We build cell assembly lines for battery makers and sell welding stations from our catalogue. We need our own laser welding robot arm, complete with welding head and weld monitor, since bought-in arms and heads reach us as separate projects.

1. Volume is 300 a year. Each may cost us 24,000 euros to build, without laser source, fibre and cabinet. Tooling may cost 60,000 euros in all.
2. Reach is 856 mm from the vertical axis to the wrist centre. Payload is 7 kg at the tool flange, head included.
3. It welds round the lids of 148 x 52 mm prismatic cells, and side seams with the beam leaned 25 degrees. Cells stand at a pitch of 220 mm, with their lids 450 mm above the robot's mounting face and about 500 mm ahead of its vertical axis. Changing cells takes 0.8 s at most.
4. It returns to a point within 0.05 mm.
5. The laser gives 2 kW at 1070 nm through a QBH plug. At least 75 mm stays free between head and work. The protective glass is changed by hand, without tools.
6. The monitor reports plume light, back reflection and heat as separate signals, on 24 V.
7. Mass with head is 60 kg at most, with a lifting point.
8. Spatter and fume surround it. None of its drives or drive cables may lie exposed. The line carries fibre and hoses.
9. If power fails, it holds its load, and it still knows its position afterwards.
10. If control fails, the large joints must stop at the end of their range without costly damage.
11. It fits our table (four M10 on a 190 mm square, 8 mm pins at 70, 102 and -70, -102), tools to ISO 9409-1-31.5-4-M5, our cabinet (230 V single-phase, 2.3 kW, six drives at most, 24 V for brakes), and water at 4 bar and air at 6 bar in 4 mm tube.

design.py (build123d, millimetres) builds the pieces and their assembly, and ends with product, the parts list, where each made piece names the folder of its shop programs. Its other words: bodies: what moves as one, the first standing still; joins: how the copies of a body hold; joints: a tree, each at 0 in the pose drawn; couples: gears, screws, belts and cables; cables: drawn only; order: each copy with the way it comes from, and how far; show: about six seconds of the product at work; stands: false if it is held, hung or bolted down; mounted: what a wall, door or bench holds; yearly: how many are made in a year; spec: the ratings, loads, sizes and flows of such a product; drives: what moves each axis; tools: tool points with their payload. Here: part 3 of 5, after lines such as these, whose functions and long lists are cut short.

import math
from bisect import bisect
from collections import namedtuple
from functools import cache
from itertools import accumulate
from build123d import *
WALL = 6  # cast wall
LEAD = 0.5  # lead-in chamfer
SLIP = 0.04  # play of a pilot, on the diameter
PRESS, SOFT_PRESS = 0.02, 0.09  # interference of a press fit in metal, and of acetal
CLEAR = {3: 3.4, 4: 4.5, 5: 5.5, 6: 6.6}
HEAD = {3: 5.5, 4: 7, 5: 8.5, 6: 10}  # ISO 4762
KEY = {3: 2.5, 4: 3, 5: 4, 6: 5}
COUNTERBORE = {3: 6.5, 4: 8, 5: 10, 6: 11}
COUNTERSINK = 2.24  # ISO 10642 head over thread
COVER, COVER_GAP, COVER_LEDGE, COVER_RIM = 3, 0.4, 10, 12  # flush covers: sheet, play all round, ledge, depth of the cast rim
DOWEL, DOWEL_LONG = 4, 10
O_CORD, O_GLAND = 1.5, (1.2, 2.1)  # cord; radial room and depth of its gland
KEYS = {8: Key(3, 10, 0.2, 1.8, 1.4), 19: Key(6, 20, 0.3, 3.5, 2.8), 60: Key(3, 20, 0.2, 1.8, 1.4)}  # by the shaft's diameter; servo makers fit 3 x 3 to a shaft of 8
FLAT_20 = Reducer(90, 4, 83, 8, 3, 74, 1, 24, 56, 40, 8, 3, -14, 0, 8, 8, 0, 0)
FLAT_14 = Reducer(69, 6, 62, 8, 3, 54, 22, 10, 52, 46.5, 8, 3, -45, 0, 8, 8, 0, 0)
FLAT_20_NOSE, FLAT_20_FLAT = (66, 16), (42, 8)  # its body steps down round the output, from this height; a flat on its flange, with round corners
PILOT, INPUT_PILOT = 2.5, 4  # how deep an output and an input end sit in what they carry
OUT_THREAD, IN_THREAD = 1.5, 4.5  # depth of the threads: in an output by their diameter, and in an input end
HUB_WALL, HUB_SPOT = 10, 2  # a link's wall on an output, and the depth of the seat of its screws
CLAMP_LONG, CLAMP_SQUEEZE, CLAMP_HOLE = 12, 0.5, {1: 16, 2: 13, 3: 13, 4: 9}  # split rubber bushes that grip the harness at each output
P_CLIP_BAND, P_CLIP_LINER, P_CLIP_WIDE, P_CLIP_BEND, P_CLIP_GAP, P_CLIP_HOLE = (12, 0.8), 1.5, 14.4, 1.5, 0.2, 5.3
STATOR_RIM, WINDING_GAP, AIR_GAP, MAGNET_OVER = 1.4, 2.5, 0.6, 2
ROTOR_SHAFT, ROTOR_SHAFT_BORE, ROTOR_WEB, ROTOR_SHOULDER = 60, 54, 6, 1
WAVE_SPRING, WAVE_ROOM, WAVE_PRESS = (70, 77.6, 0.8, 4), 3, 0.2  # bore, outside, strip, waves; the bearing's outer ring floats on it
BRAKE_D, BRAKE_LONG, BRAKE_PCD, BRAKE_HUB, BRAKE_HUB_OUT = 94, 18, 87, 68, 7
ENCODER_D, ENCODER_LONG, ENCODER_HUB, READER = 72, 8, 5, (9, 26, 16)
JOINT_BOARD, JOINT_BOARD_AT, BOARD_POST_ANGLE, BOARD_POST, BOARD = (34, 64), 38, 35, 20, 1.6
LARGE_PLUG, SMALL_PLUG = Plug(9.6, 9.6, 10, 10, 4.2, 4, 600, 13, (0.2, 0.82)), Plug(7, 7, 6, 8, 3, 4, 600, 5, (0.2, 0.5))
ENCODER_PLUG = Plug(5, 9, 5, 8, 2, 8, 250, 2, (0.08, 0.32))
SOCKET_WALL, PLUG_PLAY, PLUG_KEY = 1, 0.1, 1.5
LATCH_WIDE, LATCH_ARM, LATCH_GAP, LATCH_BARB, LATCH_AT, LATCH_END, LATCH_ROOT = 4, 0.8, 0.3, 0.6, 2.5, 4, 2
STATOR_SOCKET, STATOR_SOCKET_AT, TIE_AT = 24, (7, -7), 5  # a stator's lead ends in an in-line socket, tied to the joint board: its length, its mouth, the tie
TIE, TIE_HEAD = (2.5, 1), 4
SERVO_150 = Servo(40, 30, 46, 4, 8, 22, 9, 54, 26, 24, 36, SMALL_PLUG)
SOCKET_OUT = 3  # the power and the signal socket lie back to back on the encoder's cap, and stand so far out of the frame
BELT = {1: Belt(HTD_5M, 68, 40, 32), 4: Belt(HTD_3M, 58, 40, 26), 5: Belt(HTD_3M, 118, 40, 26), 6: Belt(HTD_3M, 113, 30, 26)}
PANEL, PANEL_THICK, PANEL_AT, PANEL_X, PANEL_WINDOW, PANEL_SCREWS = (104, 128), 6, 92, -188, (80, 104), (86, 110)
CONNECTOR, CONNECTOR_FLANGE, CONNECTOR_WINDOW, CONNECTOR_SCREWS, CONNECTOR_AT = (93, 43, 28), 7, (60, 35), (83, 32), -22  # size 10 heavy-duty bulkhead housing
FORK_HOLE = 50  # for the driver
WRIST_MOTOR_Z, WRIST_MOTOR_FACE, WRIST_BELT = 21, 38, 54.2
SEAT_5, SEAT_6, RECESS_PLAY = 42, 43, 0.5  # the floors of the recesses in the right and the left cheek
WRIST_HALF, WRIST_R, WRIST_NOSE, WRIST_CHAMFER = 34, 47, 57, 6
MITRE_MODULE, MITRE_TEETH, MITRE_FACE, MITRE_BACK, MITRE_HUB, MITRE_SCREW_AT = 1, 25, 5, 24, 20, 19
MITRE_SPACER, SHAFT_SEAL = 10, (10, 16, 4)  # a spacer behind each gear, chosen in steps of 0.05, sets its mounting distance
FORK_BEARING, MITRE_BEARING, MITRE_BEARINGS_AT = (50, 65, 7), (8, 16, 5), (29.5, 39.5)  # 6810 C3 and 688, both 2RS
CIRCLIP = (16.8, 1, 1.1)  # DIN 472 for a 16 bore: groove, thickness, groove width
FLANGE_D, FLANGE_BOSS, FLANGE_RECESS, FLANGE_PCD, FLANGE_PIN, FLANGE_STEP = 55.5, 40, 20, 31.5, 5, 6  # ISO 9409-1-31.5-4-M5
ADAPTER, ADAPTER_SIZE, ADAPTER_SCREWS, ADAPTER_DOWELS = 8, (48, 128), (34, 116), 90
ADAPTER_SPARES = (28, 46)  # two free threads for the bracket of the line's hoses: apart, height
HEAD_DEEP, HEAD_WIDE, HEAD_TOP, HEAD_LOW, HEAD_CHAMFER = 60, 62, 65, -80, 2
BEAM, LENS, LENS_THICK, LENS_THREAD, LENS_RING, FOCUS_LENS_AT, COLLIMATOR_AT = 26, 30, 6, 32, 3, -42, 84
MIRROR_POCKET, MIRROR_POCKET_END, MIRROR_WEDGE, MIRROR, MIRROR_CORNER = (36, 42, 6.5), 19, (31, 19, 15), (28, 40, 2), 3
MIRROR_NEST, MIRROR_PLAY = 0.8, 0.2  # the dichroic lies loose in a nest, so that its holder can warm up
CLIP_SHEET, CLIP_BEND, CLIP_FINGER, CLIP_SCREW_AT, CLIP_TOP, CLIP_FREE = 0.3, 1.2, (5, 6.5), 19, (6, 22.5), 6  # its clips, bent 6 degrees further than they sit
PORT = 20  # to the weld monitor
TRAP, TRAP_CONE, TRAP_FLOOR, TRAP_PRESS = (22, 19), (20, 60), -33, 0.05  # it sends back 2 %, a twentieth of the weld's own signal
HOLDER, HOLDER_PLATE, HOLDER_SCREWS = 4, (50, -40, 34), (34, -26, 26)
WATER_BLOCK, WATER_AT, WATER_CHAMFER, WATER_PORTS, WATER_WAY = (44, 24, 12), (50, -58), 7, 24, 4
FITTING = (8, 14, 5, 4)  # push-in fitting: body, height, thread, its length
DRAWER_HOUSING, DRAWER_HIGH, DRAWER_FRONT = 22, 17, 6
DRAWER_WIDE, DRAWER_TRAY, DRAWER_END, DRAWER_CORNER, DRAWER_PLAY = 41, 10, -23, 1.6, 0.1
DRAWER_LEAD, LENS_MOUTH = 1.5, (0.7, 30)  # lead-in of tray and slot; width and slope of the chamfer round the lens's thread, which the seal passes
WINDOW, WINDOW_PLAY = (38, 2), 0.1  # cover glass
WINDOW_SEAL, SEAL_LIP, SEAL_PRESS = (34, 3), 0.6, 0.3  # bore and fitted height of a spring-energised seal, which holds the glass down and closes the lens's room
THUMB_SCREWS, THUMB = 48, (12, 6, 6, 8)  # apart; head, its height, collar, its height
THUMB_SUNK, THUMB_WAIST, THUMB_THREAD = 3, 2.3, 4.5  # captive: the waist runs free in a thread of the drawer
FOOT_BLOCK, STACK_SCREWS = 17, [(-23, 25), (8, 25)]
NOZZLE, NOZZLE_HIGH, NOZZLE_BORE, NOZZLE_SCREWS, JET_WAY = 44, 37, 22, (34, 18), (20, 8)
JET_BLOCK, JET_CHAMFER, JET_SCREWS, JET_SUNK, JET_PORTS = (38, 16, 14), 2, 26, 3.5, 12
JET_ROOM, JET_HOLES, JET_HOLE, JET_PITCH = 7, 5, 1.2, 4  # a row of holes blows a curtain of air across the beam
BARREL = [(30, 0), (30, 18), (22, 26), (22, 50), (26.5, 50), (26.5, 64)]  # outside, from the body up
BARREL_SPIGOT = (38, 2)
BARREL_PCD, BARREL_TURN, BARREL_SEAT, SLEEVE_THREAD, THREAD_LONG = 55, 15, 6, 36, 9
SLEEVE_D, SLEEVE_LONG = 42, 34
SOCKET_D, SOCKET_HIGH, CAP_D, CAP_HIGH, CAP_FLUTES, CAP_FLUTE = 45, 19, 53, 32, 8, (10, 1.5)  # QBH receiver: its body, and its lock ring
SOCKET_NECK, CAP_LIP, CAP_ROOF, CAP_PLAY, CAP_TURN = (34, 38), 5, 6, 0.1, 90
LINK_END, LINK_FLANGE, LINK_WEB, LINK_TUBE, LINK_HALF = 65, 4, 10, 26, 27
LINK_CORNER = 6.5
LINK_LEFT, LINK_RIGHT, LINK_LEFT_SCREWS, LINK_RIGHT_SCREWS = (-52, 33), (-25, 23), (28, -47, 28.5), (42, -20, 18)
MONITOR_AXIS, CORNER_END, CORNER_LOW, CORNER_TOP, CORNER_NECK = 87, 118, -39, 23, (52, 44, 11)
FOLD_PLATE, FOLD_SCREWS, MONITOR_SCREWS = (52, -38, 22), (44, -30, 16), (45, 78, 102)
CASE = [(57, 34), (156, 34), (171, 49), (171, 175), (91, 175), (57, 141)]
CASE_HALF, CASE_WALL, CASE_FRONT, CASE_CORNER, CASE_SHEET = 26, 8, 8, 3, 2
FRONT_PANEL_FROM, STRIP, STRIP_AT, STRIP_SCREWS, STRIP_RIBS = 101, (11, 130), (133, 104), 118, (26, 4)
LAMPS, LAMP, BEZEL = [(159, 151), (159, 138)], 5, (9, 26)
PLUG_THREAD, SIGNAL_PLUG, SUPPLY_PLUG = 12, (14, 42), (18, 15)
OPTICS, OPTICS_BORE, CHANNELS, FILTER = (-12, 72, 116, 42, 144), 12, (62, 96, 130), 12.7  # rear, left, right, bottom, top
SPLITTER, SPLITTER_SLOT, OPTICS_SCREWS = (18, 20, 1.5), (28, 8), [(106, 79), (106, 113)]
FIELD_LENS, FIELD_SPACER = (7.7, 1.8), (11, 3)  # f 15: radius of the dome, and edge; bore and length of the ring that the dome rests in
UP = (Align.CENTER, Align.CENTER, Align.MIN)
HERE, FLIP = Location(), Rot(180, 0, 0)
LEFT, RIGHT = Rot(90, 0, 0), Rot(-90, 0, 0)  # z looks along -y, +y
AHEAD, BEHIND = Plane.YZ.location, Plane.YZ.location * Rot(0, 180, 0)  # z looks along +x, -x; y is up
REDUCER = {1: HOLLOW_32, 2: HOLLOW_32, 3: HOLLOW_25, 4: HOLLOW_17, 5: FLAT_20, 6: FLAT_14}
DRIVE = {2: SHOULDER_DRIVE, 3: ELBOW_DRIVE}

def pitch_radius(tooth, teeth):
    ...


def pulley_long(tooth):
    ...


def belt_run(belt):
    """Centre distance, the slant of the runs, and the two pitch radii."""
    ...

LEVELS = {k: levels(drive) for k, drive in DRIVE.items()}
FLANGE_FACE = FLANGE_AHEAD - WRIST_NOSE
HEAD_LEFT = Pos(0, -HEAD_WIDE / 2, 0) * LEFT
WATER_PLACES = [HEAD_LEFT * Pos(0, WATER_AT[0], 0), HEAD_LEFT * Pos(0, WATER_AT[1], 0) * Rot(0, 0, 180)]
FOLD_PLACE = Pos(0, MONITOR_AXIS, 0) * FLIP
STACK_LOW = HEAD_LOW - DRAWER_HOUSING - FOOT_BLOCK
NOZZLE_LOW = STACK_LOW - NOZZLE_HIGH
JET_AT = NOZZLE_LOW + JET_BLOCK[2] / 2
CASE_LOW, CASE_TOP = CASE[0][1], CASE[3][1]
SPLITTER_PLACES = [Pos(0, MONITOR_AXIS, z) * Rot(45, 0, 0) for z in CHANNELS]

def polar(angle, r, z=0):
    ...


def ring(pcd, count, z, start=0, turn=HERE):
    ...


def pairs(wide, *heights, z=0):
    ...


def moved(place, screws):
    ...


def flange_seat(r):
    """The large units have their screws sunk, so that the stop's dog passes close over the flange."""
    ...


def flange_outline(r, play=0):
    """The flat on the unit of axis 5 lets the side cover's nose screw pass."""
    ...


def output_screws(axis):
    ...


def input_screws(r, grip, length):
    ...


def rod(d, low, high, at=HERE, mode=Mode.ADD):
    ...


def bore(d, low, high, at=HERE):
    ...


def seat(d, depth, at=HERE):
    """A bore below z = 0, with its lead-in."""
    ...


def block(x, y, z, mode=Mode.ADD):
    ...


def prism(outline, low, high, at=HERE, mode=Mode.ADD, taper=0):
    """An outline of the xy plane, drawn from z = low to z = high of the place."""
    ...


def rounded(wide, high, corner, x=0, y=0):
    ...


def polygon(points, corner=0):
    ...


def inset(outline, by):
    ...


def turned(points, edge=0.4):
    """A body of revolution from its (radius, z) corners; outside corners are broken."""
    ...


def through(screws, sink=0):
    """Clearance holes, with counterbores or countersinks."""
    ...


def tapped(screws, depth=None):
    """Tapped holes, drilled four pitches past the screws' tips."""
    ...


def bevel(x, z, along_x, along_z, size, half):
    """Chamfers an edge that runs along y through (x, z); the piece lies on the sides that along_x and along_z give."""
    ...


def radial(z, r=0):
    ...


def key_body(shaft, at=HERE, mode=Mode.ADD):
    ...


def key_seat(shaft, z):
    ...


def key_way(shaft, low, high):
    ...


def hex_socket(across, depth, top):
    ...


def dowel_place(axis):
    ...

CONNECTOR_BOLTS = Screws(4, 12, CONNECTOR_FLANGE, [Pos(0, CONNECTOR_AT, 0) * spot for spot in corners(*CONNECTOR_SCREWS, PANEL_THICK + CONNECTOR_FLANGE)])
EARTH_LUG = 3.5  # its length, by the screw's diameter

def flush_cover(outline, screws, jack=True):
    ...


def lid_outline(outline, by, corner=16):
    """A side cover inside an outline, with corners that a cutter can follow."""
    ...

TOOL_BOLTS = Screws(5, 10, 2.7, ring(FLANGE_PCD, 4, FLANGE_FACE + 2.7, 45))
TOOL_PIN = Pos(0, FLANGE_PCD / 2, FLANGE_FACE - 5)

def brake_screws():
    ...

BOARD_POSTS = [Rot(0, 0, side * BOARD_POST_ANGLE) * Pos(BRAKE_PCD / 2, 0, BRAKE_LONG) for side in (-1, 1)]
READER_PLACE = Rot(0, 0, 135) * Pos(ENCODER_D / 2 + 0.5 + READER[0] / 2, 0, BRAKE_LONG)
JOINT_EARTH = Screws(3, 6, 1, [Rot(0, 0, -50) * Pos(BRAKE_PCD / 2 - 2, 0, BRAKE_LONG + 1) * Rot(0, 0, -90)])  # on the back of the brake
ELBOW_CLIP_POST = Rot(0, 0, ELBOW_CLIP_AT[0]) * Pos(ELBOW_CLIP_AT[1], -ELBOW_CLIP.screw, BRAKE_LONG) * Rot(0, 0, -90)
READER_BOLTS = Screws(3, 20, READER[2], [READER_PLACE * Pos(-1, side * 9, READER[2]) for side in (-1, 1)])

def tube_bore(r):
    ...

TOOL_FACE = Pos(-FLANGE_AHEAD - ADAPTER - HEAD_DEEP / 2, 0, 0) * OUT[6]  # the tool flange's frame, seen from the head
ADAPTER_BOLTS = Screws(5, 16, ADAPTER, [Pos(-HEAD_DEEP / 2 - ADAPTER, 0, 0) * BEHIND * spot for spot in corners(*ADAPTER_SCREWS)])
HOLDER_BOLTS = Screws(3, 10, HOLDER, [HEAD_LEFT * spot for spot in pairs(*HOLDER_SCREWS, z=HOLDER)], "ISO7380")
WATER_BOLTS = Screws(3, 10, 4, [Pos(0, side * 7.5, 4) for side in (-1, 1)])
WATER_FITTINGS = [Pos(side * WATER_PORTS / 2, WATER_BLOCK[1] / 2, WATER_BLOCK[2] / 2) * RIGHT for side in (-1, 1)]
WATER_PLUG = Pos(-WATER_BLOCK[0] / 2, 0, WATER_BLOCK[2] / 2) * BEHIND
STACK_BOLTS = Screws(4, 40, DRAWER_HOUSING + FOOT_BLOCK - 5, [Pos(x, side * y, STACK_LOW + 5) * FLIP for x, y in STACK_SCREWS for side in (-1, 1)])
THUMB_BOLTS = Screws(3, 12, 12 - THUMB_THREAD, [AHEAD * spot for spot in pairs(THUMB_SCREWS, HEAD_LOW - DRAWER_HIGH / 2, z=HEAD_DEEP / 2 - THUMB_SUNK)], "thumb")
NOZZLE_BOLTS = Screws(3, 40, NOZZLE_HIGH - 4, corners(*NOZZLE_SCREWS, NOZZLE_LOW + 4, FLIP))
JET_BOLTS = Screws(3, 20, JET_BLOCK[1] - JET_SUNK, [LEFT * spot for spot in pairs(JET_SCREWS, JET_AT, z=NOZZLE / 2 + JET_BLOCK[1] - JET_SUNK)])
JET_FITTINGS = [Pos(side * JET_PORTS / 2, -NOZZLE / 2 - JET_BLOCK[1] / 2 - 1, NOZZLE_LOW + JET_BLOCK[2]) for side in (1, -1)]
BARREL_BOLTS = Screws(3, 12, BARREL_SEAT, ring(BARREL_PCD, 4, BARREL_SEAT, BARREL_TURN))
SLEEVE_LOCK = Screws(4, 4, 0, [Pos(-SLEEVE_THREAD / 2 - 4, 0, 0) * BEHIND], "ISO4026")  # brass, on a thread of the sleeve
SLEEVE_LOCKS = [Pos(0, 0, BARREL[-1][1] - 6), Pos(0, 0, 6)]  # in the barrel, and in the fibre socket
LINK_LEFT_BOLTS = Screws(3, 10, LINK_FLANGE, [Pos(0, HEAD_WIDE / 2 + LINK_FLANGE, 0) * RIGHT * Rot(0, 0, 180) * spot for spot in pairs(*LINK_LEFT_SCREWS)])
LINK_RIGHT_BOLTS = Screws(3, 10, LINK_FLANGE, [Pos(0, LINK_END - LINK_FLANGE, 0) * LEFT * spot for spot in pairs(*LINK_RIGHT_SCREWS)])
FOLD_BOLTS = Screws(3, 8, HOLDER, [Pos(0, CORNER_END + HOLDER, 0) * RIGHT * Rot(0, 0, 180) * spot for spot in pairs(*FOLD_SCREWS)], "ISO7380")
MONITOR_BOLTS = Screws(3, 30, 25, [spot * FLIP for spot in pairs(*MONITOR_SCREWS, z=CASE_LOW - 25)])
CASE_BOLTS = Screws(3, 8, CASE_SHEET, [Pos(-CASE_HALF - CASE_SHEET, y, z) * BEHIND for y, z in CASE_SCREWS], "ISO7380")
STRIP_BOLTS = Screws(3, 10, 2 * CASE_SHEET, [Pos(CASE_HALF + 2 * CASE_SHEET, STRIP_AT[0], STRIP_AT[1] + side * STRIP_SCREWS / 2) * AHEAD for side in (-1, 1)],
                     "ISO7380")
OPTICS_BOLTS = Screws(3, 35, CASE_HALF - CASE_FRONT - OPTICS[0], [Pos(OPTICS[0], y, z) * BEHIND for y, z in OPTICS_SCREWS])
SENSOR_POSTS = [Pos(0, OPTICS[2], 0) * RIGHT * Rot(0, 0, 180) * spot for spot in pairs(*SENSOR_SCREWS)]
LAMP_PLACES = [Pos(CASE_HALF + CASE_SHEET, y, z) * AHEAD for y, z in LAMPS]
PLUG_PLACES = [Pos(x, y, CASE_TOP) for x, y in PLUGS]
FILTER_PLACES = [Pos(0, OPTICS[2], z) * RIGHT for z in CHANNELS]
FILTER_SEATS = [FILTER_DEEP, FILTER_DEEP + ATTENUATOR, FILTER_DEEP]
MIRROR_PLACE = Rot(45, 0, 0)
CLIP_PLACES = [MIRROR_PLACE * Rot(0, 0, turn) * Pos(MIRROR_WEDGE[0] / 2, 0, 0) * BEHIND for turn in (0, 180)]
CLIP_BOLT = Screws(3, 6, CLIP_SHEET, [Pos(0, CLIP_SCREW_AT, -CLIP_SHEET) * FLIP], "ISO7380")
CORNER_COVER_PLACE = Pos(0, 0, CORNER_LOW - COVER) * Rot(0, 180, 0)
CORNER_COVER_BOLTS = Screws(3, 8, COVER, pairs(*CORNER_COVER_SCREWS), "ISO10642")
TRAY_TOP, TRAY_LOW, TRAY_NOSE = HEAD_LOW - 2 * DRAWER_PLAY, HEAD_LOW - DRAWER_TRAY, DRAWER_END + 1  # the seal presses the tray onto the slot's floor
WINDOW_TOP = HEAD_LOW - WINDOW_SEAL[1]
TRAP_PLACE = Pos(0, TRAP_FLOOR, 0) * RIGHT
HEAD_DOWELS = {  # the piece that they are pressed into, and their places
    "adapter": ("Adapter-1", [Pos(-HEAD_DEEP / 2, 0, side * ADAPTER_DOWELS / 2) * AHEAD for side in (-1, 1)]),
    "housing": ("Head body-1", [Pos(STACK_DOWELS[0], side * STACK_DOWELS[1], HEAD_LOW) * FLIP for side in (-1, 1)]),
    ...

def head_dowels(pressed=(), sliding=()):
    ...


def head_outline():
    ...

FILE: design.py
def make_adapter():
    with BuildPart() as plate:
        prism(rounded(*ADAPTER_SIZE, 6), FLANGE_FACE, FLANGE_FACE + ADAPTER, TOOL_FACE)
        rod(FLANGE_RECESS - SLIP, FLANGE_FACE - 4, FLANGE_FACE, TOOL_FACE)
        chamfer(plate.faces().sort_by(Axis.X)[0].edges(), LEAD)
        through(moved(TOOL_FACE, TOOL_BOLTS), ADAPTER)
        through(ADAPTER_BOLTS)
        bore(FLANGE_PIN - PRESS, DOWEL_LONG / 2, DOWEL_LONG / 2 + ADAPTER, TOOL_FACE * TOOL_PIN)
        bore(DOWEL - PRESS, -ADAPTER, 0, HEAD_DOWELS["adapter"][1])
        bore(4, -ADAPTER, 0, [AHEAD * spot for spot in pairs(*ADAPTER_SPARES, z=-HEAD_DEEP / 2)])
    return plate.part


def mirror_pocket(at):
    prism(rounded(*MIRROR_POCKET), -HEAD_WIDE / 2 - MIRROR_POCKET_END, 0, at * HEAD_LEFT, Mode.SUBTRACT)


def make_head_body():
    with BuildPart() as body:
        prism(head_outline(), HEAD_LOW, HEAD_TOP)
        bore(BEAM, HEAD_LOW, HEAD_TOP)
        bore(LENS + 0.1, HEAD_LOW, FOCUS_LENS_AT)
        bore(LENS_THREAD, HEAD_LOW, FOCUS_LENS_AT - 2.5)
        with Locations((0, 0, HEAD_LOW)):
            Cone(LENS_THREAD / 2 + LENS_MOUTH[0], LENS_THREAD / 2, LENS_MOUTH[0] * math.tan(math.radians(LENS_MOUTH[1])), align=UP, mode=Mode.SUBTRACT)
        seat(BARREL_SPIGOT[0], BARREL_SPIGOT[1] + 0.5, Pos(0, 0, HEAD_TOP))
        mirror_pocket(HERE)
        bore(PORT, MIRROR_POCKET_END, HEAD_WIDE / 2, RIGHT)
        bevel(HEAD_DEEP / 2, HEAD_LOW, -1, 1, DRAWER_LEAD, HEAD_WIDE / 2)
        head_dowels(("housing", "link"), ("adapter",))
        for screws in (ADAPTER_BOLTS, HOLDER_BOLTS, STACK_BOLTS, LINK_LEFT_BOLTS, moved(Pos(0, 0, HEAD_TOP), BARREL_BOLTS),
                       *(moved(place, WATER_BOLTS) for place in WATER_PLACES)):
            tapped(screws)
    return body.part


def mirror_holder(plate, screws, nest=0):
    """A cover plate with a wedge; the mirror's face passes through the origin at 45 degrees."""
    wide, high, tip = MIRROR_WEDGE
    wall, back = -HEAD_WIDE / 2, (MIRROR[2] - nest) * math.sqrt(2)
    prism(polygon([(wall, high), (tip, high), (tip, tip + back), (-high, back - high), (wall, back - high)]), -wide / 2, wide / 2, AHEAD)
    block((-plate[0] / 2, plate[0] / 2), (wall - HOLDER, wall), plate[1:])
    through(screws)


def mirror_nest():
    return rounded(MIRROR[0] + MIRROR_PLAY, MIRROR[1] + MIRROR_PLAY, MIRROR_CORNER)


def make_dichroic_holder():
    with BuildPart() as holder:
        mirror_holder(HOLDER_PLATE, HOLDER_BOLTS, MIRROR_NEST)
        prism(mirror_nest(), 0, MIRROR[2], MIRROR_PLACE, Mode.SUBTRACT)
        bore(BEAM, -MIRROR_WEDGE[1], MIRROR_WEDGE[1])
        bore(TRAP[0], 0, -TRAP_FLOOR, TRAP_PLACE)
        for place in CLIP_PLACES:
            tapped(moved(place, CLIP_BOLT))
    return holder.part


TRAP_DEEP = TRAP_CONE[0] / 2 / math.tan(math.radians(TRAP_CONE[1] / 2))


def make_beam_trap():
    """A ray meets the cone's wall three times before it can leave."""
    r, long = (TRAP[0] + TRAP_PRESS) / 2, TRAP[1]
    with BuildPart() as trap:
        turned([(0, 0), (r - LEAD, 0), (r, LEAD), (r, long), (TRAP_CONE[0] / 2, long), (0, long - TRAP_DEEP)], 0)
    return trap.part


def clip_outline(tip):
    """The clip's plate, with its two fingers drawn down to y = tip."""
    end, gap, root = MIRROR[1] / 2, MIRROR[1] / 2 - CLIP_FINGER[0], CLIP_BEND + 1
    half = [(gap, root), (gap, tip), (end, tip), (end, root + 3), (CLIP_TOP[0] / 2, CLIP_TOP[1])]
    return polygon(half + [(-x, y) for x, y in half[::-1]])


@cache
def make_dichroic_clip():
    """z = 0 lies on the side of the wedge, y = 0 on the glass."""
    with BuildPart() as clip:
        with BuildSketch(Plane.YZ):
            for out, mode in ((CLIP_SHEET, Mode.ADD), (0, Mode.SUBTRACT)):
                with Locations((-out, -out)):
                    RectangleRounded(2 * CLIP_TOP[1], 2 * CLIP_TOP[1], CLIP_BEND + out, align=Align.MIN, mode=mode)
        extrude(amount=MIRROR[1] / 2, both=True)
        prism(clip_outline(-CLIP_SHEET), -CLIP_SHEET, CLIP_FINGER[1], mode=Mode.INTERSECT)
        through(CLIP_BOLT)
    return clip.part


def make_fold_mirror_holder():
    with BuildPart() as holder:
        mirror_holder((FOLD_PLATE[0], -FOLD_PLATE[2], -FOLD_PLATE[1]), moved(FOLD_PLACE.inverse(), FOLD_BOLTS))
    return holder.part


def make_water_block():
    wide, high, thick = WATER_BLOCK
    with BuildPart() as cooler:
        Box(wide, high, thick, align=UP)
        chamfer(cooler.faces().sort_by(Axis.Z)[-1].edges().sort_by(Axis.Y)[0], WATER_CHAMFER)
        bore(WATER_WAY, -high / 2 - 1, 0, WATER_FITTINGS)
        bore(WATER_WAY, -(wide + WATER_PORTS) / 2 - 1, 0, WATER_PLUG)
        bore(FITTING[2], -8, 0, [*WATER_FITTINGS, WATER_PLUG])
        through(WATER_BOLTS, thick)
    return cooler.part


def tray_corners(part, wide):
    """Where the sides of the drawer's tray meet the back of its front."""
    return [edge for edge in part.edges().filter_by(Axis.Z) if math.dist((edge.center().X, abs(edge.center().Y)), (HEAD_DEEP / 2 - DRAWER_FRONT, wide / 2)) < 0.01]


def drawer_mouth(out):
    """The slot as seen from the front, run on upward, out from the foot of its lead-in."""
    return rounded(DRAWER_WIDE + 2 * out, 2 * (DRAWER_TRAY + out), LEAD + out, 0, HEAD_LOW)


def make_drawer_housing():
    step = HEAD_DEEP / 2 - DRAWER_FRONT
    with BuildPart() as housing:
        prism(head_outline(), HEAD_LOW - DRAWER_HOUSING, HEAD_LOW)
        block((step, HEAD_DEEP / 2), (-HEAD_WIDE, HEAD_WIDE), (HEAD_LOW - DRAWER_HIGH, HEAD_LOW), Mode.SUBTRACT)
        prism(rounded(2 * HEAD_DEEP, DRAWER_WIDE, 6, DRAWER_END + HEAD_DEEP), HEAD_LOW - DRAWER_TRAY, HEAD_LOW, mode=Mode.SUBTRACT)
        prism(drawer_mouth(DRAWER_LEAD), step, step - DRAWER_LEAD - LEAD / 2, AHEAD, Mode.SUBTRACT, 45)
        seat(BEAM, DRAWER_HOUSING - DRAWER_TRAY, Pos(0, 0, TRAY_LOW))
        through(STACK_BOLTS)
        through(THUMB_BOLTS)
        tapped(THUMB_BOLTS)
        head_dowels(sliding=("housing", "foot"))
    return housing.part


def make_drawer():
    front, wide = HEAD_DEEP / 2, DRAWER_WIDE - 2 * DRAWER_PLAY
    with BuildPart() as drawer:
        prism(head_outline(), HEAD_LOW - DRAWER_HIGH + 2 * DRAWER_PLAY, TRAY_TOP)
        block((-front, front - DRAWER_FRONT), (-HEAD_WIDE, HEAD_WIDE), (HEAD_LOW - DRAWER_HIGH, TRAY_TOP), Mode.SUBTRACT)
        prism(rounded(front - TRAY_NOSE, wide, 6, (front + TRAY_NOSE) / 2), TRAY_LOW, TRAY_TOP)
        fillet(tray_corners(drawer.part, wide), DRAWER_CORNER)
        for z, inward in ((TRAY_TOP, -1), (TRAY_LOW, 1)):
            bevel(TRAY_NOSE, z, 1, inward, DRAWER_LEAD, wide / 2)
        seat(WINDOW[0] + WINDOW_PLAY, TRAY_TOP - WINDOW_TOP + WINDOW[1], Pos(0, 0, TRAY_TOP))
        bore(BEAM, TRAY_LOW, TRAY_TOP)
        bore(COUNTERBORE[3], 0, THUMB_SUNK, THUMB_BOLTS.places)
        bore(THUMB_BOLTS.size, THUMB_SUNK - DRAWER_FRONT, 0, THUMB_BOLTS.places)
    return drawer.part


def make_foot_block():
    with BuildPart() as foot:
        prism(head_outline(), STACK_LOW, STACK_LOW + FOOT_BLOCK)
        chamfer(foot.faces().sort_by(Axis.Z)[-1].edges(), LEAD)
        bore(BEAM, STACK_LOW, STACK_LOW + FOOT_BLOCK)
        through(STACK_BOLTS, 5)
        tapped(NOZZLE_BOLTS)
        head_dowels(("foot",), ("nozzle",))
    return foot.part


def make_nozzle():
    with BuildPart() as nozzle:
        prism(rounded(NOZZLE, NOZZLE, 3), NOZZLE_LOW, STACK_LOW)
        bore(NOZZLE_BORE, NOZZLE_LOW, STACK_LOW)
        for low, high in ((-NOZZLE / 2, 0), (NOZZLE / 2 - JET_ROOM, NOZZLE / 2)):  # the outlet, and the room behind the holes
            prism(rounded(*JET_WAY, 3.5, 0, JET_AT), low, high, LEFT, Mode.SUBTRACT)
        bore(JET_HOLE, 0, NOZZLE / 2, [LEFT * Pos(JET_PITCH * (k - (JET_HOLES - 1) / 2), JET_AT, 0) for k in range(JET_HOLES)])
        through(NOZZLE_BOLTS, 4)
        tapped(JET_BOLTS)
        head_dowels(("nozzle",))
    return nozzle.part


def make_cross_jet():
    wide, out, high = JET_BLOCK
    with BuildPart() as jet:
        block((-wide / 2, wide / 2), (-NOZZLE / 2 - out, -NOZZLE / 2), (NOZZLE_LOW, NOZZLE_LOW + high))
        chamfer(jet.edges().filter_by(Axis.Z).group_by(Axis.Y)[0], JET_CHAMFER)
        bore(FITTING[2], -9, 0, JET_FITTINGS)
        bore(2.5, 0, out / 2 + 1, [LEFT * spot for spot in pairs(JET_PORTS, JET_AT, z=NOZZLE / 2)])
        through(JET_BOLTS, JET_SUNK)
    return jet.part


def make_collimator_barrel():
    top, lens, (spigot, deep) = BARREL[-1][1], COLLIMATOR_AT - HEAD_TOP, BARREL_SPIGOT
    with BuildPart() as barrel:
        turned([((spigot - SLIP) / 2, -deep), ((spigot - SLIP) / 2, 0), *BARREL, (SLEEVE_THREAD / 2, top), (SLEEVE_THREAD / 2, top - THREAD_LONG - 4),
                (BEAM / 2, top - THREAD_LONG - 4),
                (BEAM / 2, lens), (LENS / 2 + 0.05, lens), (LENS / 2 + 0.05, lens - 2.5), (LENS_THREAD / 2, lens - 2.5), (LENS_THREAD / 2, -deep)])
        through(BARREL_BOLTS, top)
        bore(SLEEVE_LOCK.size, -SLEEVE_LOCK.length - 1, BARREL[-1][0], SLEEVE_LOCKS[0] * SLEEVE_LOCK.places[0])
    return barrel.part


def make_collimator_sleeve():
    top, major, relief, inside = SLEEVE_LONG, SLEEVE_THREAD / 2, SLEEVE_THREAD / 2 - 1, BEAM / 2
    with BuildPart() as sleeve:
        turned([(inside, -THREAD_LONG), (major, -THREAD_LONG), (major, -2), (relief, -2), (relief, 0), (SLEEVE_D / 2, 0), (SLEEVE_D / 2, top),
                (relief, top), (relief, top + 2), (major, top + 2), (major, top + THREAD_LONG), (inside, top + THREAD_LONG)])
    return sleeve.part


# ---- Weld monitor
def make_side_link():
    left, half = HEAD_WIDE / 2, LINK_HALF
    middle, gap = (left + LINK_END) / 2, LINK_END - left - 2 * LINK_FLANGE
    with BuildPart() as link:
        block((-half, half), (left, left + LINK_FLANGE), LINK_LEFT)
        block((-half, half), (LINK_END - LINK_FLANGE, LINK_END), LINK_RIGHT)
        for wide, high in ((2 * half, LINK_WEB), (LINK_TUBE, LINK_TUBE)):
            with BuildSketch() as web:
                with Locations((middle, 0)):
                    Rectangle(gap, high + 2 * LINK_CORNER)
                with Locations(*[(middle, side * (high / 2 + 10)) for side in (-1, 1)]):
                    RectangleRounded(gap, 20, LINK_CORNER, mode=Mode.SUBTRACT)
            prism(web.sketch, -wide / 2, wide / 2, AHEAD)
        bore(PORT, left, LINK_END, RIGHT)
        through(LINK_LEFT_BOLTS)
        through(LINK_RIGHT_BOLTS)
        bore(COUNTERBORE[3], 10, LINK_END - left, LINK_RIGHT_BOLTS.places)  # for the driver
        head_dowels(sliding=("link", "corner"))
    return link.part


def make_corner_block():
    wide, long, high = CORNER_NECK
    with BuildPart() as corner:
        block((-LINK_HALF, LINK_HALF), (LINK_END, CORNER_END), (CORNER_LOW, CORNER_TOP))
        prism(rounded(wide, long, 1, 0, MONITOR_AXIS + 1), CORNER_TOP, CORNER_TOP + high)
        mirror_pocket(FOLD_PLACE)
        bore(PORT, LINK_END, MONITOR_AXIS, RIGHT)
        bore(OPTICS_BORE, 0, CASE_LOW, Pos(0, MONITOR_AXIS, 0))
        through(MONITOR_BOLTS, CASE_LOW - CORNER_LOW)
        bore(COUNTERBORE[3], 0, CORNER_END, [place for place in LINK_LEFT_BOLTS.places if place.position.Z > 0])  # for the driver
        tapped(LINK_RIGHT_BOLTS)
        tapped(FOLD_BOLTS)
        tapped(moved(CORNER_COVER_PLACE, CORNER_COVER_BOLTS))
        head_dowels(("corner",))
    return corner.part


def make_corner_cover():
    return flush_cover(rounded(2 * LINK_HALF, CORNER_END - LINK_END, 1, 0, (LINK_END + CORNER_END) / 2), CORNER_COVER_BOLTS, jack=False)


def case_outline():
    return polygon(CASE, CASE_CORNER)


def make_monitor_case():
    with BuildPart() as case:
        prism(case_outline(), -CASE_HALF, CASE_HALF, AHEAD)
        prism(lid_outline(polygon(CASE), CASE_WALL, 6.5), -CASE_HALF, CASE_HALF - CASE_FRONT, AHEAD, Mode.SUBTRACT)
        bore(OPTICS_BORE, CASE_LOW, CASE_LOW + CASE_WALL, Pos(0, MONITOR_AXIS, 0))
        bore(PLUG_THREAD, -CASE_WALL, 0, PLUG_PLACES)
        bore(LAMP + 0.05, -CASE_FRONT - CASE_SHEET, 0, LAMP_PLACES)
        tapped(CASE_BOLTS)
        tapped(MONITOR_BOLTS, CASE_WALL)
        for screws in (STRIP_BOLTS, OPTICS_BOLTS):
            tapped(screws, CASE_FRONT)
    return case.part


def make_monitor_back():
    with BuildPart() as back:
        prism(case_outline(), -CASE_HALF - CASE_SHEET, -CASE_HALF, AHEAD)
        through(CASE_BOLTS)
    return back.part


def make_monitor_front():
    with BuildPart() as front:
        outline = [(FRONT_PANEL_FROM + 4, CASE_LOW), *CASE[1:4], (FRONT_PANEL_FROM + 4, CASE_TOP), (FRONT_PANEL_FROM, CASE_TOP - 4),
                   (FRONT_PANEL_FROM, CASE_LOW + 4)]
        prism(polygon(outline, CASE_CORNER), CASE_HALF, CASE_HALF + CASE_SHEET, AHEAD)
        through(STRIP_BOLTS)
        prism(inset(bezel_outline(), -COVER_GAP / 2), CASE_HALF, CASE_HALF + CASE_SHEET, AHEAD, Mode.SUBTRACT)
    return front.part


def bezel_outline():
    return rounded(*BEZEL, BEZEL[0] / 2 - 0.5, LAMPS[0][0], (LAMPS[0][1] + LAMPS[1][1]) / 2)


def make_lamp_bezel():
    with BuildPart() as bezel:
        prism(bezel_outline(), CASE_HALF, CASE_HALF + CASE_SHEET, AHEAD)
        bore(LAMP + 0.2, -CASE_SHEET, 0, LAMP_PLACES)
    return bezel.part


def make_monitor_strip():
    count, step = STRIP_RIBS
    face = CASE_HALF + 2 * CASE_SHEET
    with BuildPart() as strip:
        prism(rounded(*STRIP, STRIP[0] / 2 - 0.5, *STRIP_AT), face - CASE_SHEET, face, AHEAD)
        with BuildSketch(Plane.YZ.offset(face)):
            with Locations(STRIP_AT), GridLocations(0, step, 1, count):
                SlotOverall(STRIP[0] - 4, 2)
        extrude(amount=-0.6, mode=Mode.SUBTRACT)
        through(STRIP_BOLTS)
    return strip.part


def make_optics_block():
    rear, left, right, low, high = OPTICS
    long, wide = SPLITTER_SLOT
    with BuildPart() as optics:
        block((rear, CASE_HALF - CASE_FRONT), (left, right), (low, high))
        bore(OPTICS_BORE, low, CHANNELS[-1], Pos(0, MONITOR_AXIS, 0))
        for splitter, window, deep in zip(SPLITTER_PLACES, FILTER_PLACES, FILTER_SEATS):
            prism(rounded(long, wide, 3.2, 0, SPLITTER[2] - wide / 2), rear, SPLITTER[0] / 2 + 0.5, splitter * AHEAD, Mode.SUBTRACT)
            bore(OPTICS_BORE - 2, MONITOR_AXIS - right, 0, window)
            bore(FILTER + 0.1, -deep, 0, window)
        through(OPTICS_BOLTS)
        bore(3, -8, 0, SENSOR_POSTS)
    return optics.part


# ---- Bought parts
@cache
def make_screw(kind, size, length):
    r = size / 2
    with BuildPart() as screw:
        if kind == "ISO4762":
            turned([(0, -length), (r, -length), (r, 0), (HEAD[size] / 2, 0), (HEAD[size] / 2, size), (0, size)], 0.1 * size)
            hex_socket(KEY[size], 0.55 * size, size)
        elif kind == "ISO7380":
            turned([(0, -length), (r, -length), (r, 0), (0.95 * size, 0), (0.95 * size, 0.1 * size), (0.75 * size, 0.38 * size), (0.42 * size, 0.55 * size),
                    (0, 0.55 * size)], 0)
            hex_socket(KEY[size] - 0.5, 0.35 * size, 0.55 * size)
        elif kind == "ISO10642":
            turned([(0, -length), (r, -length), (r, r - COUNTERSINK * r), (COUNTERSINK * r, 0), (0, 0)], 0)
            hex_socket(KEY[size] - 0.5, 0.37 * size, 0)
        elif kind == "ISO4026":
            turned([(0, -length), (r, -length), (r, 0), (0, 0)], 0.3)
            hex_socket(r, 0.4 * length, 0)
        else:
            head, high, collar, under = THUMB
            turned([(0, -length), (r, -length), (r, THUMB_THREAD - length), (THUMB_WAIST / 2, THUMB_THREAD - length), (THUMB_WAIST / 2, 0), (collar / 2, 0),
                    (collar / 2, under), (head / 2, under), (head / 2, under + high), (0, under + high)], 0.6)
    return screw.part


@cache
def make_ring(inner, outer, high, low=0, edge=0.2):
    """Dowels, sleeves, bearing rings, glass discs."""
    with BuildPart() as part:
        turned([(inner / 2, low), (outer / 2, low), (outer / 2, low + high), (inner / 2, low + high)], edge)
    return part.part


@cache
def make_hardened_pin(d, long):
    """ISO 8734: z = 0 is the end with the lead, the rounded one is struck."""
    lead = d / 5
    with BuildPart() as pin:
        rod(d, lead, long)
        fillet(pin.edges().sort_by(Axis.Z)[-1], 0.08 * d)
        Cone(d / 2 - lead * math.tan(math.radians(15)), d / 2, lead, align=UP)
    return pin.part


@cache
def make_bearing_ring(bearing, outer):
    inside, outside, wide = bearing
    third, play = (outside - inside) / 3, 0.1 * outer
    with BuildPart() as race:
        add(make_ring(inside + third + play, outside, wide) if outer else make_ring(inside, inside + third, wide))
        with Locations((0, 0, wide / 2)):
            Torus((inside + third) / 2, third / 4 + play / 2, mode=Mode.SUBTRACT if outer else Mode.ADD)
    return race.part


@cache
def make_o_ring(inner):
    with BuildPart() as seal:
        Torus((inner + O_CORD) / 2, O_CORD / 2)
    return seal.part


@cache
def make_key(shaft):
    with BuildPart() as key:
        key_body(shaft)
        chamfer(key.faces().filter_by(Plane.XY).edges(), KEYS[shaft].edge)
    return key.part


def make_mitre_spacer():
    return make_ring(MITRE_BEARING[0] + SLIP, MITRE_SPACER, MITRE_BEARINGS_AT[0] - MITRE_BACK, MITRE_BACK)


def make_shaft_seal():
    """z = 0 is its back; the lip looks at the grease."""
    lip, outer, wide = SHAFT_SEAL[0] / 2 - 0.1, SHAFT_SEAL[1] / 2 + 0.05, SHAFT_SEAL[2]
    with BuildPart() as seal:
        turned([(lip + 0.5, 0), (outer, 0), (outer, -wide), (outer - 1, -wide), (outer - 1, -1), (lip + 1.2, -1), (lip + 1.2, 0.5 - wide), (lip + 0.5, 0.5 - wide),
                (lip, 1.3 - wide)], 0)
    return seal.part


def make_window_seal():
    """A U of PTFE that opens inward, with its heel pressed into the tray; the spring between its lips is left out"""
    inner, outer, high = WINDOW_SEAL[0] / 2, (WINDOW[0] + WINDOW_PLAY + SOFT_PRESS) / 2, WINDOW_SEAL[1]
    with BuildPart() as seal:
        turned([(inner, 0), (outer, 0), (outer, high - SEAL_LIP), (inner + SEAL_LIP / 2, high + SEAL_PRESS), (inner, high), (inner, high - SEAL_LIP / 2),
                (outer - SEAL_LIP, high - 2 * SEAL_LIP), (outer - SEAL_LIP, SEAL_LIP), (inner, SEAL_LIP)], 0)
    return seal.part


@cache
def make_wave_spring():
    """One turn of waved strip, with a gap."""
    inner, outer, strip, waves = WAVE_SPRING
    swing = (WAVE_ROOM + 2 * WAVE_PRESS - strip) / 2
    rims = [Edge.make_spline([Vector(polar(angle, d / 2, swing * (1 - math.cos(math.radians(waves * angle))) - WAVE_PRESS)) for angle in range(5, 360, 5)])
            for d in (inner, outer)]
    with BuildPart() as spring:
        add(Solid.extrude(Face.make_surface_from_curves(*rims), (0, 0, strip)))
    return spring.part


POST_FLATS = {3: 5.5, 4: 7, 5: 8}


@cache
def make_standoff(size, long, stud):
    """Hexagon standoff: its stud points down from z = 0, its top is tapped."""
    with BuildPart() as post:
        with BuildSketch():
            RegularPolygon(POST_FLATS[size] / 2, 6, major_radius=False)
        extrude(amount=long)
        rod(size, -stud, 0)
        bore(size, long - 2.5 * size, long)
    return post.part


def reducer_recess(r):
    return r.high - 0.7 * r.high - 2 * (r.high < 15)


@cache
def make_reducer_housing(r):
    top, recess = r.high - PILOT - 1.5, reducer_recess(r)
    with BuildPart() as case:
        rod(r.body, -r.depth, FLAT_20_NOSE[1] if r == FLAT_20 else top)
        chamfer(case.edges(), 0.4)
        if r == FLAT_20:
            rod(FLAT_20_NOSE[0], 0, top)
        prism(flange_outline(r), 0, r.flange)
        bore(CLEAR[r.screw], 0, r.flange, ring(r.pcd, r.count, 0, 0 if r.bore else 22.5))
        if flange_seat(r) < r.flange:
            bore(COUNTERBORE[r.screw], flange_seat(r), r.flange, ring(r.pcd, r.count, 0))
        bore(r.out_d + 0.6, recess - 0.3, r.high)  # the output turns in here, on its crossed rollers
        bore(r.shaft + 0.6, -r.depth, r.high)
        if r.bore:
            bore(r.in_d + 0.6, r.low, r.low + 3 * r.in_screw + 0.3)
    return case.part


@cache
def make_reducer_output(r):
    axis = next(k for k in REDUCER if REDUCER[k] == r)
    with BuildPart() as output:
        turned([(r.shaft / 2 + 0.3, reducer_recess(r)), (r.out_d / 2, reducer_recess(r)), (r.out_d / 2, r.high), (r.shaft / 2 + 0.3, r.high)])
        tapped(output_screws(axis), OUT_THREAD * r.out_screw)
        bore(DOWEL, -1, DOWEL_LONG, dowel_place(axis))
    return output.part


INPUT_KEY = {FLAT_20: SEAT_5 + FLAT_20.flange - WRIST_BELT, FLAT_14: MITRE_SCREW_AT - WRIST_NOSE}


@cache
def make_reducer_input(r):
    with BuildPart() as shaft:
        rod(r.shaft, r.low, r.high - 0.5)
        if r.bore:
            rod(r.in_d, r.low, r.low + 3 * r.in_screw)
            bore(r.bore, r.low, r.high)
            tapped(input_screws(r, 0, 0), IN_THREAD)
        else:
            key_seat(r.shaft, INPUT_KEY[r])
        if r == FLAT_14:  # the shoulder for the gear's spacer
            rod(MITRE_SPACER, MITRE_BEARINGS_AT[0] - WRIST_NOSE, -r.depth - 0.5)
    return shaft.part


def servo_section(servo):
    with BuildSketch() as sketch:
        Rectangle(servo.frame, servo.frame)
        chamfer(sketch.vertices(), servo.frame / 6)
    return sketch.face()


def sockets(servo):
    """By the kind of lead: its plug, and the mouth of its socket, with x toward the latch."""
    mouth = radial(-servo.stator - servo.brake - servo.encoder / 2, servo.frame / 2 + SOCKET_OUT)
    return {kind: (plug, mouth * Rot(0, 0, turn) * Pos(plug.high / 2 + SOCKET_WALL, 0, 0))
            for kind, plug, turn in (("power", servo.plug, 0), ("signal", ENCODER_PLUG, 180))}


def plug_outline(plug, play=0):
    """One corner is cut off, so that the plug goes in one way only."""
    x, y = (plug.high - play) / 2, (plug.wide - play) / 2
    return polygon([(-x, -y), (x, -y), (x, y), (PLUG_KEY - x, y), (-x, y - PLUG_KEY)])


def socket_shell(plug, long, mouth=HERE):
    prism(rounded(plug.high + 2 * SOCKET_WALL, plug.wide + 2 * SOCKET_WALL, 0.5), -long, 0, mouth)


def socket_room(plug, mouth=HERE):
    """The plug's room, and the window that its latch drops into."""
    prism(plug_outline(plug), -plug.deep, 0, mouth, Mode.SUBTRACT)
    prism(rounded(3 * SOCKET_WALL, LATCH_WIDE + 1, 0.1, plug.high / 2), -LATCH_END - 0.2, PLUG_PLAY - LATCH_AT, mouth, Mode.SUBTRACT)


@cache
def make_servo_stator(servo):
    flange = 2.5 * servo.screw
    with BuildPart() as case:
        prism(servo_section(servo), -servo.stator, -flange)
        prism(rounded(servo.frame, servo.frame, 3), -flange, 0)
        rod(servo.pilot, 0, 2.5)
        bore(servo.frame / 2 + 1, -servo.stator, -flange)
        bore(servo.shaft + 0.2, -flange, 2.5)
        bore(servo.screw, -flange, 0, ring(servo.pcd, 4, 0, 45))
    return case.part


@cache
def make_servo_brake(servo):
    with BuildPart() as brake:
        prism(servo_section(servo), -servo.stator - servo.brake, -servo.stator)
        bore(servo.shaft + 0.2, -servo.stator - servo.brake, -servo.stator)
    return brake.part


@cache
def make_servo_encoder(servo):
    top = -servo.stator - servo.brake
    with BuildPart() as cap:
        turned([(0, top - servo.encoder), (servo.cap / 2, top - servo.encoder), (servo.cap / 2, top), (0, top)], 0.8)
        for plug, mouth in sockets(servo).values():
            socket_shell(plug, servo.frame / 2, mouth)
            socket_room(plug, mouth)
        bore(servo.cap - 4, top - servo.encoder + 8, top)
    return cap.part


@cache
def make_plug(plug):
    """z = 0 lies on the mouth of the socket."""
    wall, root = plug.high / 2 + SOCKET_WALL, plug.out - LATCH_ROOT
    inner, outer, barb = wall + LATCH_GAP, wall + LATCH_GAP + LATCH_ARM, wall - LATCH_BARB
    latch = [(0, plug.out), (outer, plug.out), (outer, -LATCH_END), (inner, -LATCH_END), (barb, -LATCH_AT - 0.3), (barb, -LATCH_AT), (inner, -LATCH_AT),
             (inner, root), (0, root)]
    with BuildPart() as body:
        prism(plug_outline(plug, PLUG_PLAY), -plug.deep, plug.out)
        prism(polygon(latch), -LATCH_WIDE / 2, LATCH_WIDE / 2, LEFT)
    return body.part


@cache
def make_stator_socket():
    with BuildPart() as socket:
        socket_shell(LARGE_PLUG, STATOR_SOCKET)
        socket_room(LARGE_PLUG)
    return socket.part


@cache
def make_cable_tie():
    """Round the stator's socket and through the board, in the socket's frame."""
    (wide, thick), z = TIE, STATOR_SOCKET_AT[1] - TIE_AT
    high, across = LARGE_PLUG.high + 2 * SOCKET_WALL + BOARD, LARGE_PLUG.wide + 2 * SOCKET_WALL
    with BuildPart() as tie:
        prism(rounded(high + 2 * thick, across + 2 * thick, 0.5 + thick, -BOARD / 2), z - wide / 2, z + wide / 2)
        prism(rounded(TIE_HEAD, TIE_HEAD, 0.5, TIE_HEAD / 2, (across + TIE_HEAD) / 2), z - TIE_HEAD / 2, z + TIE_HEAD / 2)
        prism(rounded(high, across, 0.5, -BOARD / 2), z - wide, z + wide, mode=Mode.SUBTRACT)
    return tie.part

@cache
def make_servo_rotor(servo):
    disc_at = -servo.stator - servo.brake - 6
    with BuildPart() as rotor:
        rod(servo.shaft, disc_at, servo.shaft_long)
        rod(servo.frame / 2, 1 - servo.stator, -2.5 * servo.screw - 1)
        rod(servo.cap - 8, disc_at - 1, disc_at)  # code disc
        key_seat(servo.shaft, servo.key_at)
    return rotor.part


def toothed_wheel(tooth, teeth, flanged=False):
    """Centred on z = 0. Only the motor's pulley has flanges, so that the belt slides onto the other one."""
    r, groove = pitch_radius(tooth, teeth) - tooth.land, tooth.pitch / 3
    with BuildSketch() as teeth_outline:
        Circle(r)
        with PolarLocations(r + 0.7 * groove, teeth):
            SlotCenterToCenter(2 * groove, 2 * groove, mode=Mode.SUBTRACT)
    prism(teeth_outline.sketch, -pulley_long(tooth) / 2, pulley_long(tooth) / 2)
    if flanged:
        for low in (-tooth.face / 2 - tooth.flange, tooth.face / 2):
            rod(2 * r + 4, low, low + tooth.flange)


def hub_middle(tooth):
    return -(pulley_long(tooth) + tooth.hub_long) / 2


@cache
def make_motor_pulley(tooth, teeth, shaft):
    half = pulley_long(tooth) / 2
    with BuildPart() as pulley:
        toothed_wheel(tooth, teeth, True)
        rod(tooth.hub, -half - tooth.hub_long, -half)
        bore(shaft, -half - tooth.hub_long, half)
        key_way(shaft, -half - tooth.hub_long, half)
        bore(tooth.set_screw, 0, tooth.hub, radial(hub_middle(tooth)))
    return pulley.part


def make_ring_pulley(axis):
    """It sits on the input end of a hollow reducer."""
    r, belt = REDUCER[axis], BELT[axis]
    half = pulley_long(belt.tooth) / 2
    with BuildPart() as pulley:
        toothed_wheel(belt.tooth, belt.driven)
        bore(r.bore + 0.5, -half, half)
        bore(r.in_d + SLIP, half - INPUT_PILOT, half)
        bore(CLEAR[r.in_screw], -half, half, ring(r.in_pcd, 6, 0))
    return pulley.part


def make_plain_pulley(axis):
    belt = BELT[axis]
    with BuildPart() as pulley:
        toothed_wheel(belt.tooth, belt.driven)
        bore(SERVO_150.shaft, -belt.tooth.face, belt.tooth.face)
        key_way(SERVO_150.shaft, -belt.tooth.face, belt.tooth.face)
        bore(belt.tooth.set_screw, 0, belt.driven, radial(0))
    return pulley.part


def make_belt(axis):
    belt = BELT[axis]
    tooth, (apart, slant, big, small) = belt.tooth, belt_run(belt)
    run = apart * math.cos(slant)

    def point(s, out):
        """s along the loop, clockwise from the top of the driven pulley, and out from the pitch line."""
        for centre, r, start, sweep, way in ((0, big, math.pi / 2 - slant, 0, 1), (apart, small, math.pi / 2 - slant, math.pi - 2 * slant, -1),
                                             (0, big, slant - math.pi / 2, math.pi + 2 * slant, 0)):
            angle = start - min(s, r * sweep) / r
            s -= r * sweep
            if s < run or not way:
                s = max(s, 0)
                return centre + (r + out) * math.cos(angle) + s * math.sin(angle), (r + out) * math.sin(angle) - s * math.cos(angle)
            s -= run

    flank = [(-0.3, 0), (-0.14, 0.37), (0.14, 0.37), (0.3, 0)]
    inside = [point((k + 0.5 + u) * tooth.pitch, -tooth.land - deep * tooth.pitch) for k in range(belt.teeth) for u, deep in flank]
    (x1, y1), (x2, y2) = point(0, tooth.back), point(run, tooth.back)
    with BuildPart() as part:
        with BuildSketch():
            with BuildLine():
                Line((x1, y1), (x2, y2))
                ThreePointArc((x2, y2), (apart + small + tooth.back, 0), (x2, -y2))
                Line((x2, -y2), (x1, -y1))
                ThreePointArc((x1, -y1), (-big - tooth.back, 0), (x1, y1))
            make_face()
            Polygon(*inside[::-1], align=None, mode=Mode.SUBTRACT)
        extrude(amount=tooth.wide / 2, both=True)
    return part.part


@cache
def make_mitre_gear():
    """The cone's apex is the origin; a gap looks along x."""
    m, r, lean = MITRE_MODULE, MITRE_MODULE * MITRE_TEETH / 2, math.sqrt(0.5)
    toe = 1 - MITRE_FACE * lean / r

    def heel(high, scale=1):
        return (r + high * lean) * scale, (r - high * lean) * scale

    flank = [(-1.25 * m, 0.42 * m), (-0.5 * m, 0.66 * m), (0, 0.84 * m), (0.5 * m, 1.06 * m), (1.2 * m, 1.44 * m)]  # height, half the gap
    gap = [(high, -half) for high, half in flank[::-1]] + flank
    with BuildPart() as gear:
        turned([(SERVO_150.shaft / 2, heel(-2 * m, toe)[1]), heel(-2 * m, toe), heel(m, toe), heel(m), heel(-2.5 * m), (MITRE_HUB / 2, heel(-2.5 * m)[1]),
                (MITRE_HUB / 2, MITRE_BACK), (SERVO_150.shaft / 2, MITRE_BACK)], 0)
        cutter = Solid.make_loft([Wire.make_polygon([(heel(high, k)[0], half * k, heel(high, k)[1]) for high, half in gap]) for k in (toe - 0.03, 1.03)], True)
        with PolarLocations(0, MITRE_TEETH):
            add(cutter, mode=Mode.SUBTRACT)
        key_way(SERVO_150.shaft, 0, MITRE_BACK)
        bore(4, 0, MITRE_HUB, radial(MITRE_SCREW_AT))
    return gear.part


def make_stator(axis):
    """Lamination stack of a frameless motor."""
    drive, level = DRIVE[axis], LEVELS[axis]
    with BuildPart() as stack:
        rod(drive.stator, level.stack_end, level.stack)
        bore(drive.gap_d, level.stack_end, level.stack)
        with Locations(*ring(drive.gap_d, drive.slots, level.stack_end)):
            Box(2.4, 1.2, drive.stack, align=UP, mode=Mode.SUBTRACT)
    return stack.part


def make_windings(axis):
    drive, level = DRIVE[axis], LEVELS[axis]
    outer, inner = drive.stator / 2 - STATOR_RIM - 1, drive.gap_d / 2 + 1.3
    with BuildPart() as coils:
        for low, end in ((level.stack, level.stack + drive.winding), (level.stack_end - drive.winding, level.stack_end - drive.winding)):
            turned([(inner, low), (outer, low), (outer, low + drive.winding), (inner, low + drive.winding)], 1.5)
            with Locations(*ring(outer + inner, drive.slots, end)):
                Box(outer - inner + 2, 1.1, 1.5 * drive.winding, mode=Mode.SUBTRACT)
    return coils.part


def make_magnet_ring(axis):
    drive, level = DRIVE[axis], LEVELS[axis]
    low, long, outer = level.stack_end - MAGNET_OVER, drive.stack + 2 * MAGNET_OVER, drive.gap_d - 2 * AIR_GAP
    with BuildPart() as rotor:
        rod(outer, low, low + long)
        bore(drive.rotor_bore, low, low + long)
        with Locations(*ring(outer, drive.poles, low)):
            Box(5, 0.5, long, align=UP, mode=Mode.SUBTRACT)
    return rotor.part


BRAKE_DISC = (81, 3, 6)  # diameter, from, to
ENCODER_AT = BRAKE_LONG + BRAKE_HUB_OUT + 0.5
BRAKE_SET, ENCODER_SET = BRAKE_LONG + BRAKE_HUB_OUT / 2, ENCODER_AT + ENCODER_LONG - ENCODER_HUB / 2  # the set screws


@cache
def make_brake():
    with BuildPart() as brake:
        turned([(BRAKE_HUB / 2 + 0.5, 0), (BRAKE_D / 2, 0), (BRAKE_D / 2, BRAKE_LONG), (BRAKE_HUB / 2 + 0.5, BRAKE_LONG)])
        bore(BRAKE_DISC[0] + 1, BRAKE_DISC[1] - 0.1, BRAKE_DISC[2] + 0.1)
        through(brake_screws())
        bore(3, -8, 0, BOARD_POSTS)
        bore(5, -10, 0, ELBOW_CLIP_POST)
        tapped(READER_BOLTS)
        tapped(JOINT_EARTH)
    return brake.part


@cache
def make_brake_disc():
    with BuildPart() as hub:
        rod(BRAKE_HUB, 1, BRAKE_LONG + BRAKE_HUB_OUT)
        rod(*BRAKE_DISC)
        bore(ROTOR_SHAFT + SLIP, 0, BRAKE_LONG + BRAKE_HUB_OUT)
        key_way(ROTOR_SHAFT, 0, BRAKE_LONG + BRAKE_HUB_OUT)
        bore(3, 0, BRAKE_HUB, radial(BRAKE_SET))
    return hub.part


@cache
def make_encoder_ring():
    end = ENCODER_AT + ENCODER_LONG
    with BuildPart() as track:
        rod(ENCODER_D, ENCODER_AT, end - ENCODER_HUB)
        rod(BRAKE_HUB, end - ENCODER_HUB, end)
        bore(ROTOR_SHAFT + SLIP, ENCODER_AT, end)
        key_way(ROTOR_SHAFT, ENCODER_AT, end)
        bore(3, 0, BRAKE_HUB, radial(ENCODER_SET))
    return track.part


@cache
def make_encoder_reader():
    with BuildPart() as reader:
        prism(rounded(*READER[:2], 2), 0, READER[2])
        through(moved(READER_PLACE.inverse(), READER_BOLTS))
    return reader.part


def make_connector():
    """Bulkhead housing with its insert, which reaches through the plate."""
    wide, high, out = CONNECTOR
    with BuildPart() as housing:
        prism(rounded(wide, high, 4, 0, CONNECTOR_AT), PANEL_THICK, PANEL_THICK + CONNECTOR_FLANGE)
        prism(rounded(wide - 20, high - 2, 5, 0, CONNECTOR_AT), PANEL_THICK, PANEL_THICK + out)
        prism(rounded(CONNECTOR_WINDOW[0] - 2, CONNECTOR_WINDOW[1] - 2, 3, 0, CONNECTOR_AT), -8, PANEL_THICK)
        prism(rounded(wide - 26, high - 8, 3, 0, CONNECTOR_AT), PANEL_THICK + 12, PANEL_THICK + out, mode=Mode.SUBTRACT)
        for x, pitch, rows, d in ((-10, 6.5, (4, 5), 2.5), (16, 3.2, (4, 9), 1)):  # power and signal contacts
            with Locations((x, CONNECTOR_AT, PANEL_THICK + 12)), GridLocations(pitch, pitch, *rows):
                Cylinder(d / 2, 9, align=UP)
        through(CONNECTOR_BOLTS)
    return housing.part


def make_earth_lug(size, bent=False):
    """Crimped ring terminal; z = 0 bears the screw's head. A bent one has its barrel upright."""
    long = EARTH_LUG * size
    with BuildPart() as lug:
        rod(2 * size, -0.5, 0)
        if bent:
            block((0, 1.5 * size), (-size / 2, size / 2), (-0.5, 0))
            rod(size, -0.5, long / 2, Pos(1.6 * size, 0, 0))
        else:
            block((0, long), (-size / 2, size / 2), (-0.5, 0))
            rod(size, long / 2, long, Pos(0, 0, size / 2 - 0.6) * AHEAD)
        bore(size + 0.3, -0.5, 0)
    return lug.part


def make_lock_washer(size):
    return make_ring(size + 0.3, 2 * size, 0.5, -1, 0)


def make_hole_plug():
    r = FORK_HOLE / 2
    with BuildPart() as plug:
        turned([(0, 1.5), (r + 2.5, 1.5), (r + 2.5, 0), (r, 0), (r, -WALL), (r + 0.7, -WALL), (r - 0.5, -WALL - 2.5), (r - 2, -WALL - 2.5), (r - 2, 0), (0, 0)], 0)
    return plug.part


def make_cable_clamp(axis):
    r = REDUCER[axis]
    with BuildPart() as bush:
        top, inner, outer = r.high + HUB_WALL - 3, CLAMP_HOLE[axis] / 2, (tube_bore(r) + CLAMP_SQUEEZE) / 2
        turned([(inner, top - CLAMP_LONG), (outer, top - CLAMP_LONG), (outer, top), (inner, top)], 1)
    return bush.part


def clip_centre(clip):
    """How high the harness runs over the clip's standoff."""
    return clip.d / 2 + P_CLIP_LINER + P_CLIP_BAND[1]


def make_clip_band(clip):
    (wide, thick), z = P_CLIP_BAND, clip_centre(clip)
    r, bend, upper = z - thick / 2, P_CLIP_BEND + thick / 2, 1.5 * thick + P_CLIP_GAP
    fall = math.degrees(math.asin((z - upper - bend) / (r + bend)))
    knee = (r + bend) * math.cos(math.radians(fall))
    with BuildPart() as band:
        with BuildLine(Plane.XZ) as path:
            Line((clip.end, thick / 2), (0, thick / 2))
            CenterArc((0, z), r, -90, -270 - fall)
            CenterArc((knee, upper + bend), bend, 180 - fall, 90 + fall)
            Line((knee, upper), (clip.end, upper))
        with BuildSketch(Plane((clip.end, 0, thick / 2), x_dir=(0, 1, 0), z_dir=(-1, 0, 0))):
            Rectangle(wide, thick)
        sweep(path=path.line)
        bore(P_CLIP_HOLE, 0, 2 * upper, Pos(clip.screw, 0, 0))
        fillet(band.edges().filter_by(Axis.Z).group_by(Axis.X)[-1], 0.4 * wide)
    return band.part


def make_clip_liner(clip):
    """A channel that grips the band's edges; the screw presses its lips flat underneath."""
    wide, thick = P_CLIP_BAND
    with BuildPart() as liner:
        with BuildSketch(Plane.YZ) as channel:
            with Locations((0, P_CLIP_LINER / 2)):
                Rectangle(P_CLIP_WIDE, P_CLIP_LINER + 2 * thick)
            with Locations((0, thick / 2)):
                Rectangle(wide + 0.1, thick + 0.1, mode=Mode.SUBTRACT)
            with Locations((0, 0.1 - 0.75 * thick)):
                Rectangle(wide - 4, 1.5 * thick, mode=Mode.SUBTRACT)
        extrude(amount=clip.run)
        revolve(channel.sketch, Axis((0, 0, clip_centre(clip)), (0, 1, 0)), clip.arc)
        split(bisect_by=Plane.XY)
    return liner.part


def make_circlip():
    with BuildPart() as clip:
        rod(CIRCLIP[0], 0, CIRCLIP[1])
        bore(MITRE_BEARING[1] - 2.5, 0, CIRCLIP[1])
        block((0, CIRCLIP[0]), (-2, 2), (0, CIRCLIP[1]), Mode.SUBTRACT)
    return clip.part


@cache
def make_lens(d, edge):
    """Plano-convex: z = 0 is the flat side, the dome lies inside the rim."""
    with BuildPart() as lens:
        with BuildSketch(Plane.XZ):
            with BuildLine():
                Polyline((0, -edge - d / 20), (0, 0), (d / 2, 0), (d / 2, -edge), (0.42 * d, -edge))
                TangentArc((0, -edge - d / 20), (0.42 * d, -edge), tangent=(1, 0))
            make_face()
        revolve(axis=Axis.Z)
    return lens.part


@cache
def make_field_lens():
    """Plano-convex, with its dome toward the light; at z = 0 the dome is as wide as its spacer's bore."""
    radius, edge = FIELD_LENS
    centre = math.sqrt(radius ** 2 - (FIELD_SPACER[0] / 2) ** 2)
    rim = centre - math.sqrt(radius ** 2 - (FILTER / 2) ** 2)
    with BuildPart() as lens:
        with BuildSketch(Plane.XZ):
            with BuildLine():
                Polyline((0, centre - radius), (0, rim + edge), (FILTER / 2, rim + edge), (FILTER / 2, rim))
                TangentArc((0, centre - radius), (FILTER / 2, rim), tangent=(1, 0))
            make_face()
        revolve(axis=Axis.Z)
    return lens.part


@cache
def make_glass(wide, long, thick, corner=0):
    with BuildPart() as glass:
        Box(wide, long, thick, align=UP)
        if corner:
            fillet(glass.edges().filter_by(Axis.Z), corner)
    return glass.part


SOCKET_TOP = SOCKET_HIGH + CAP_HIGH - CAP_ROOF
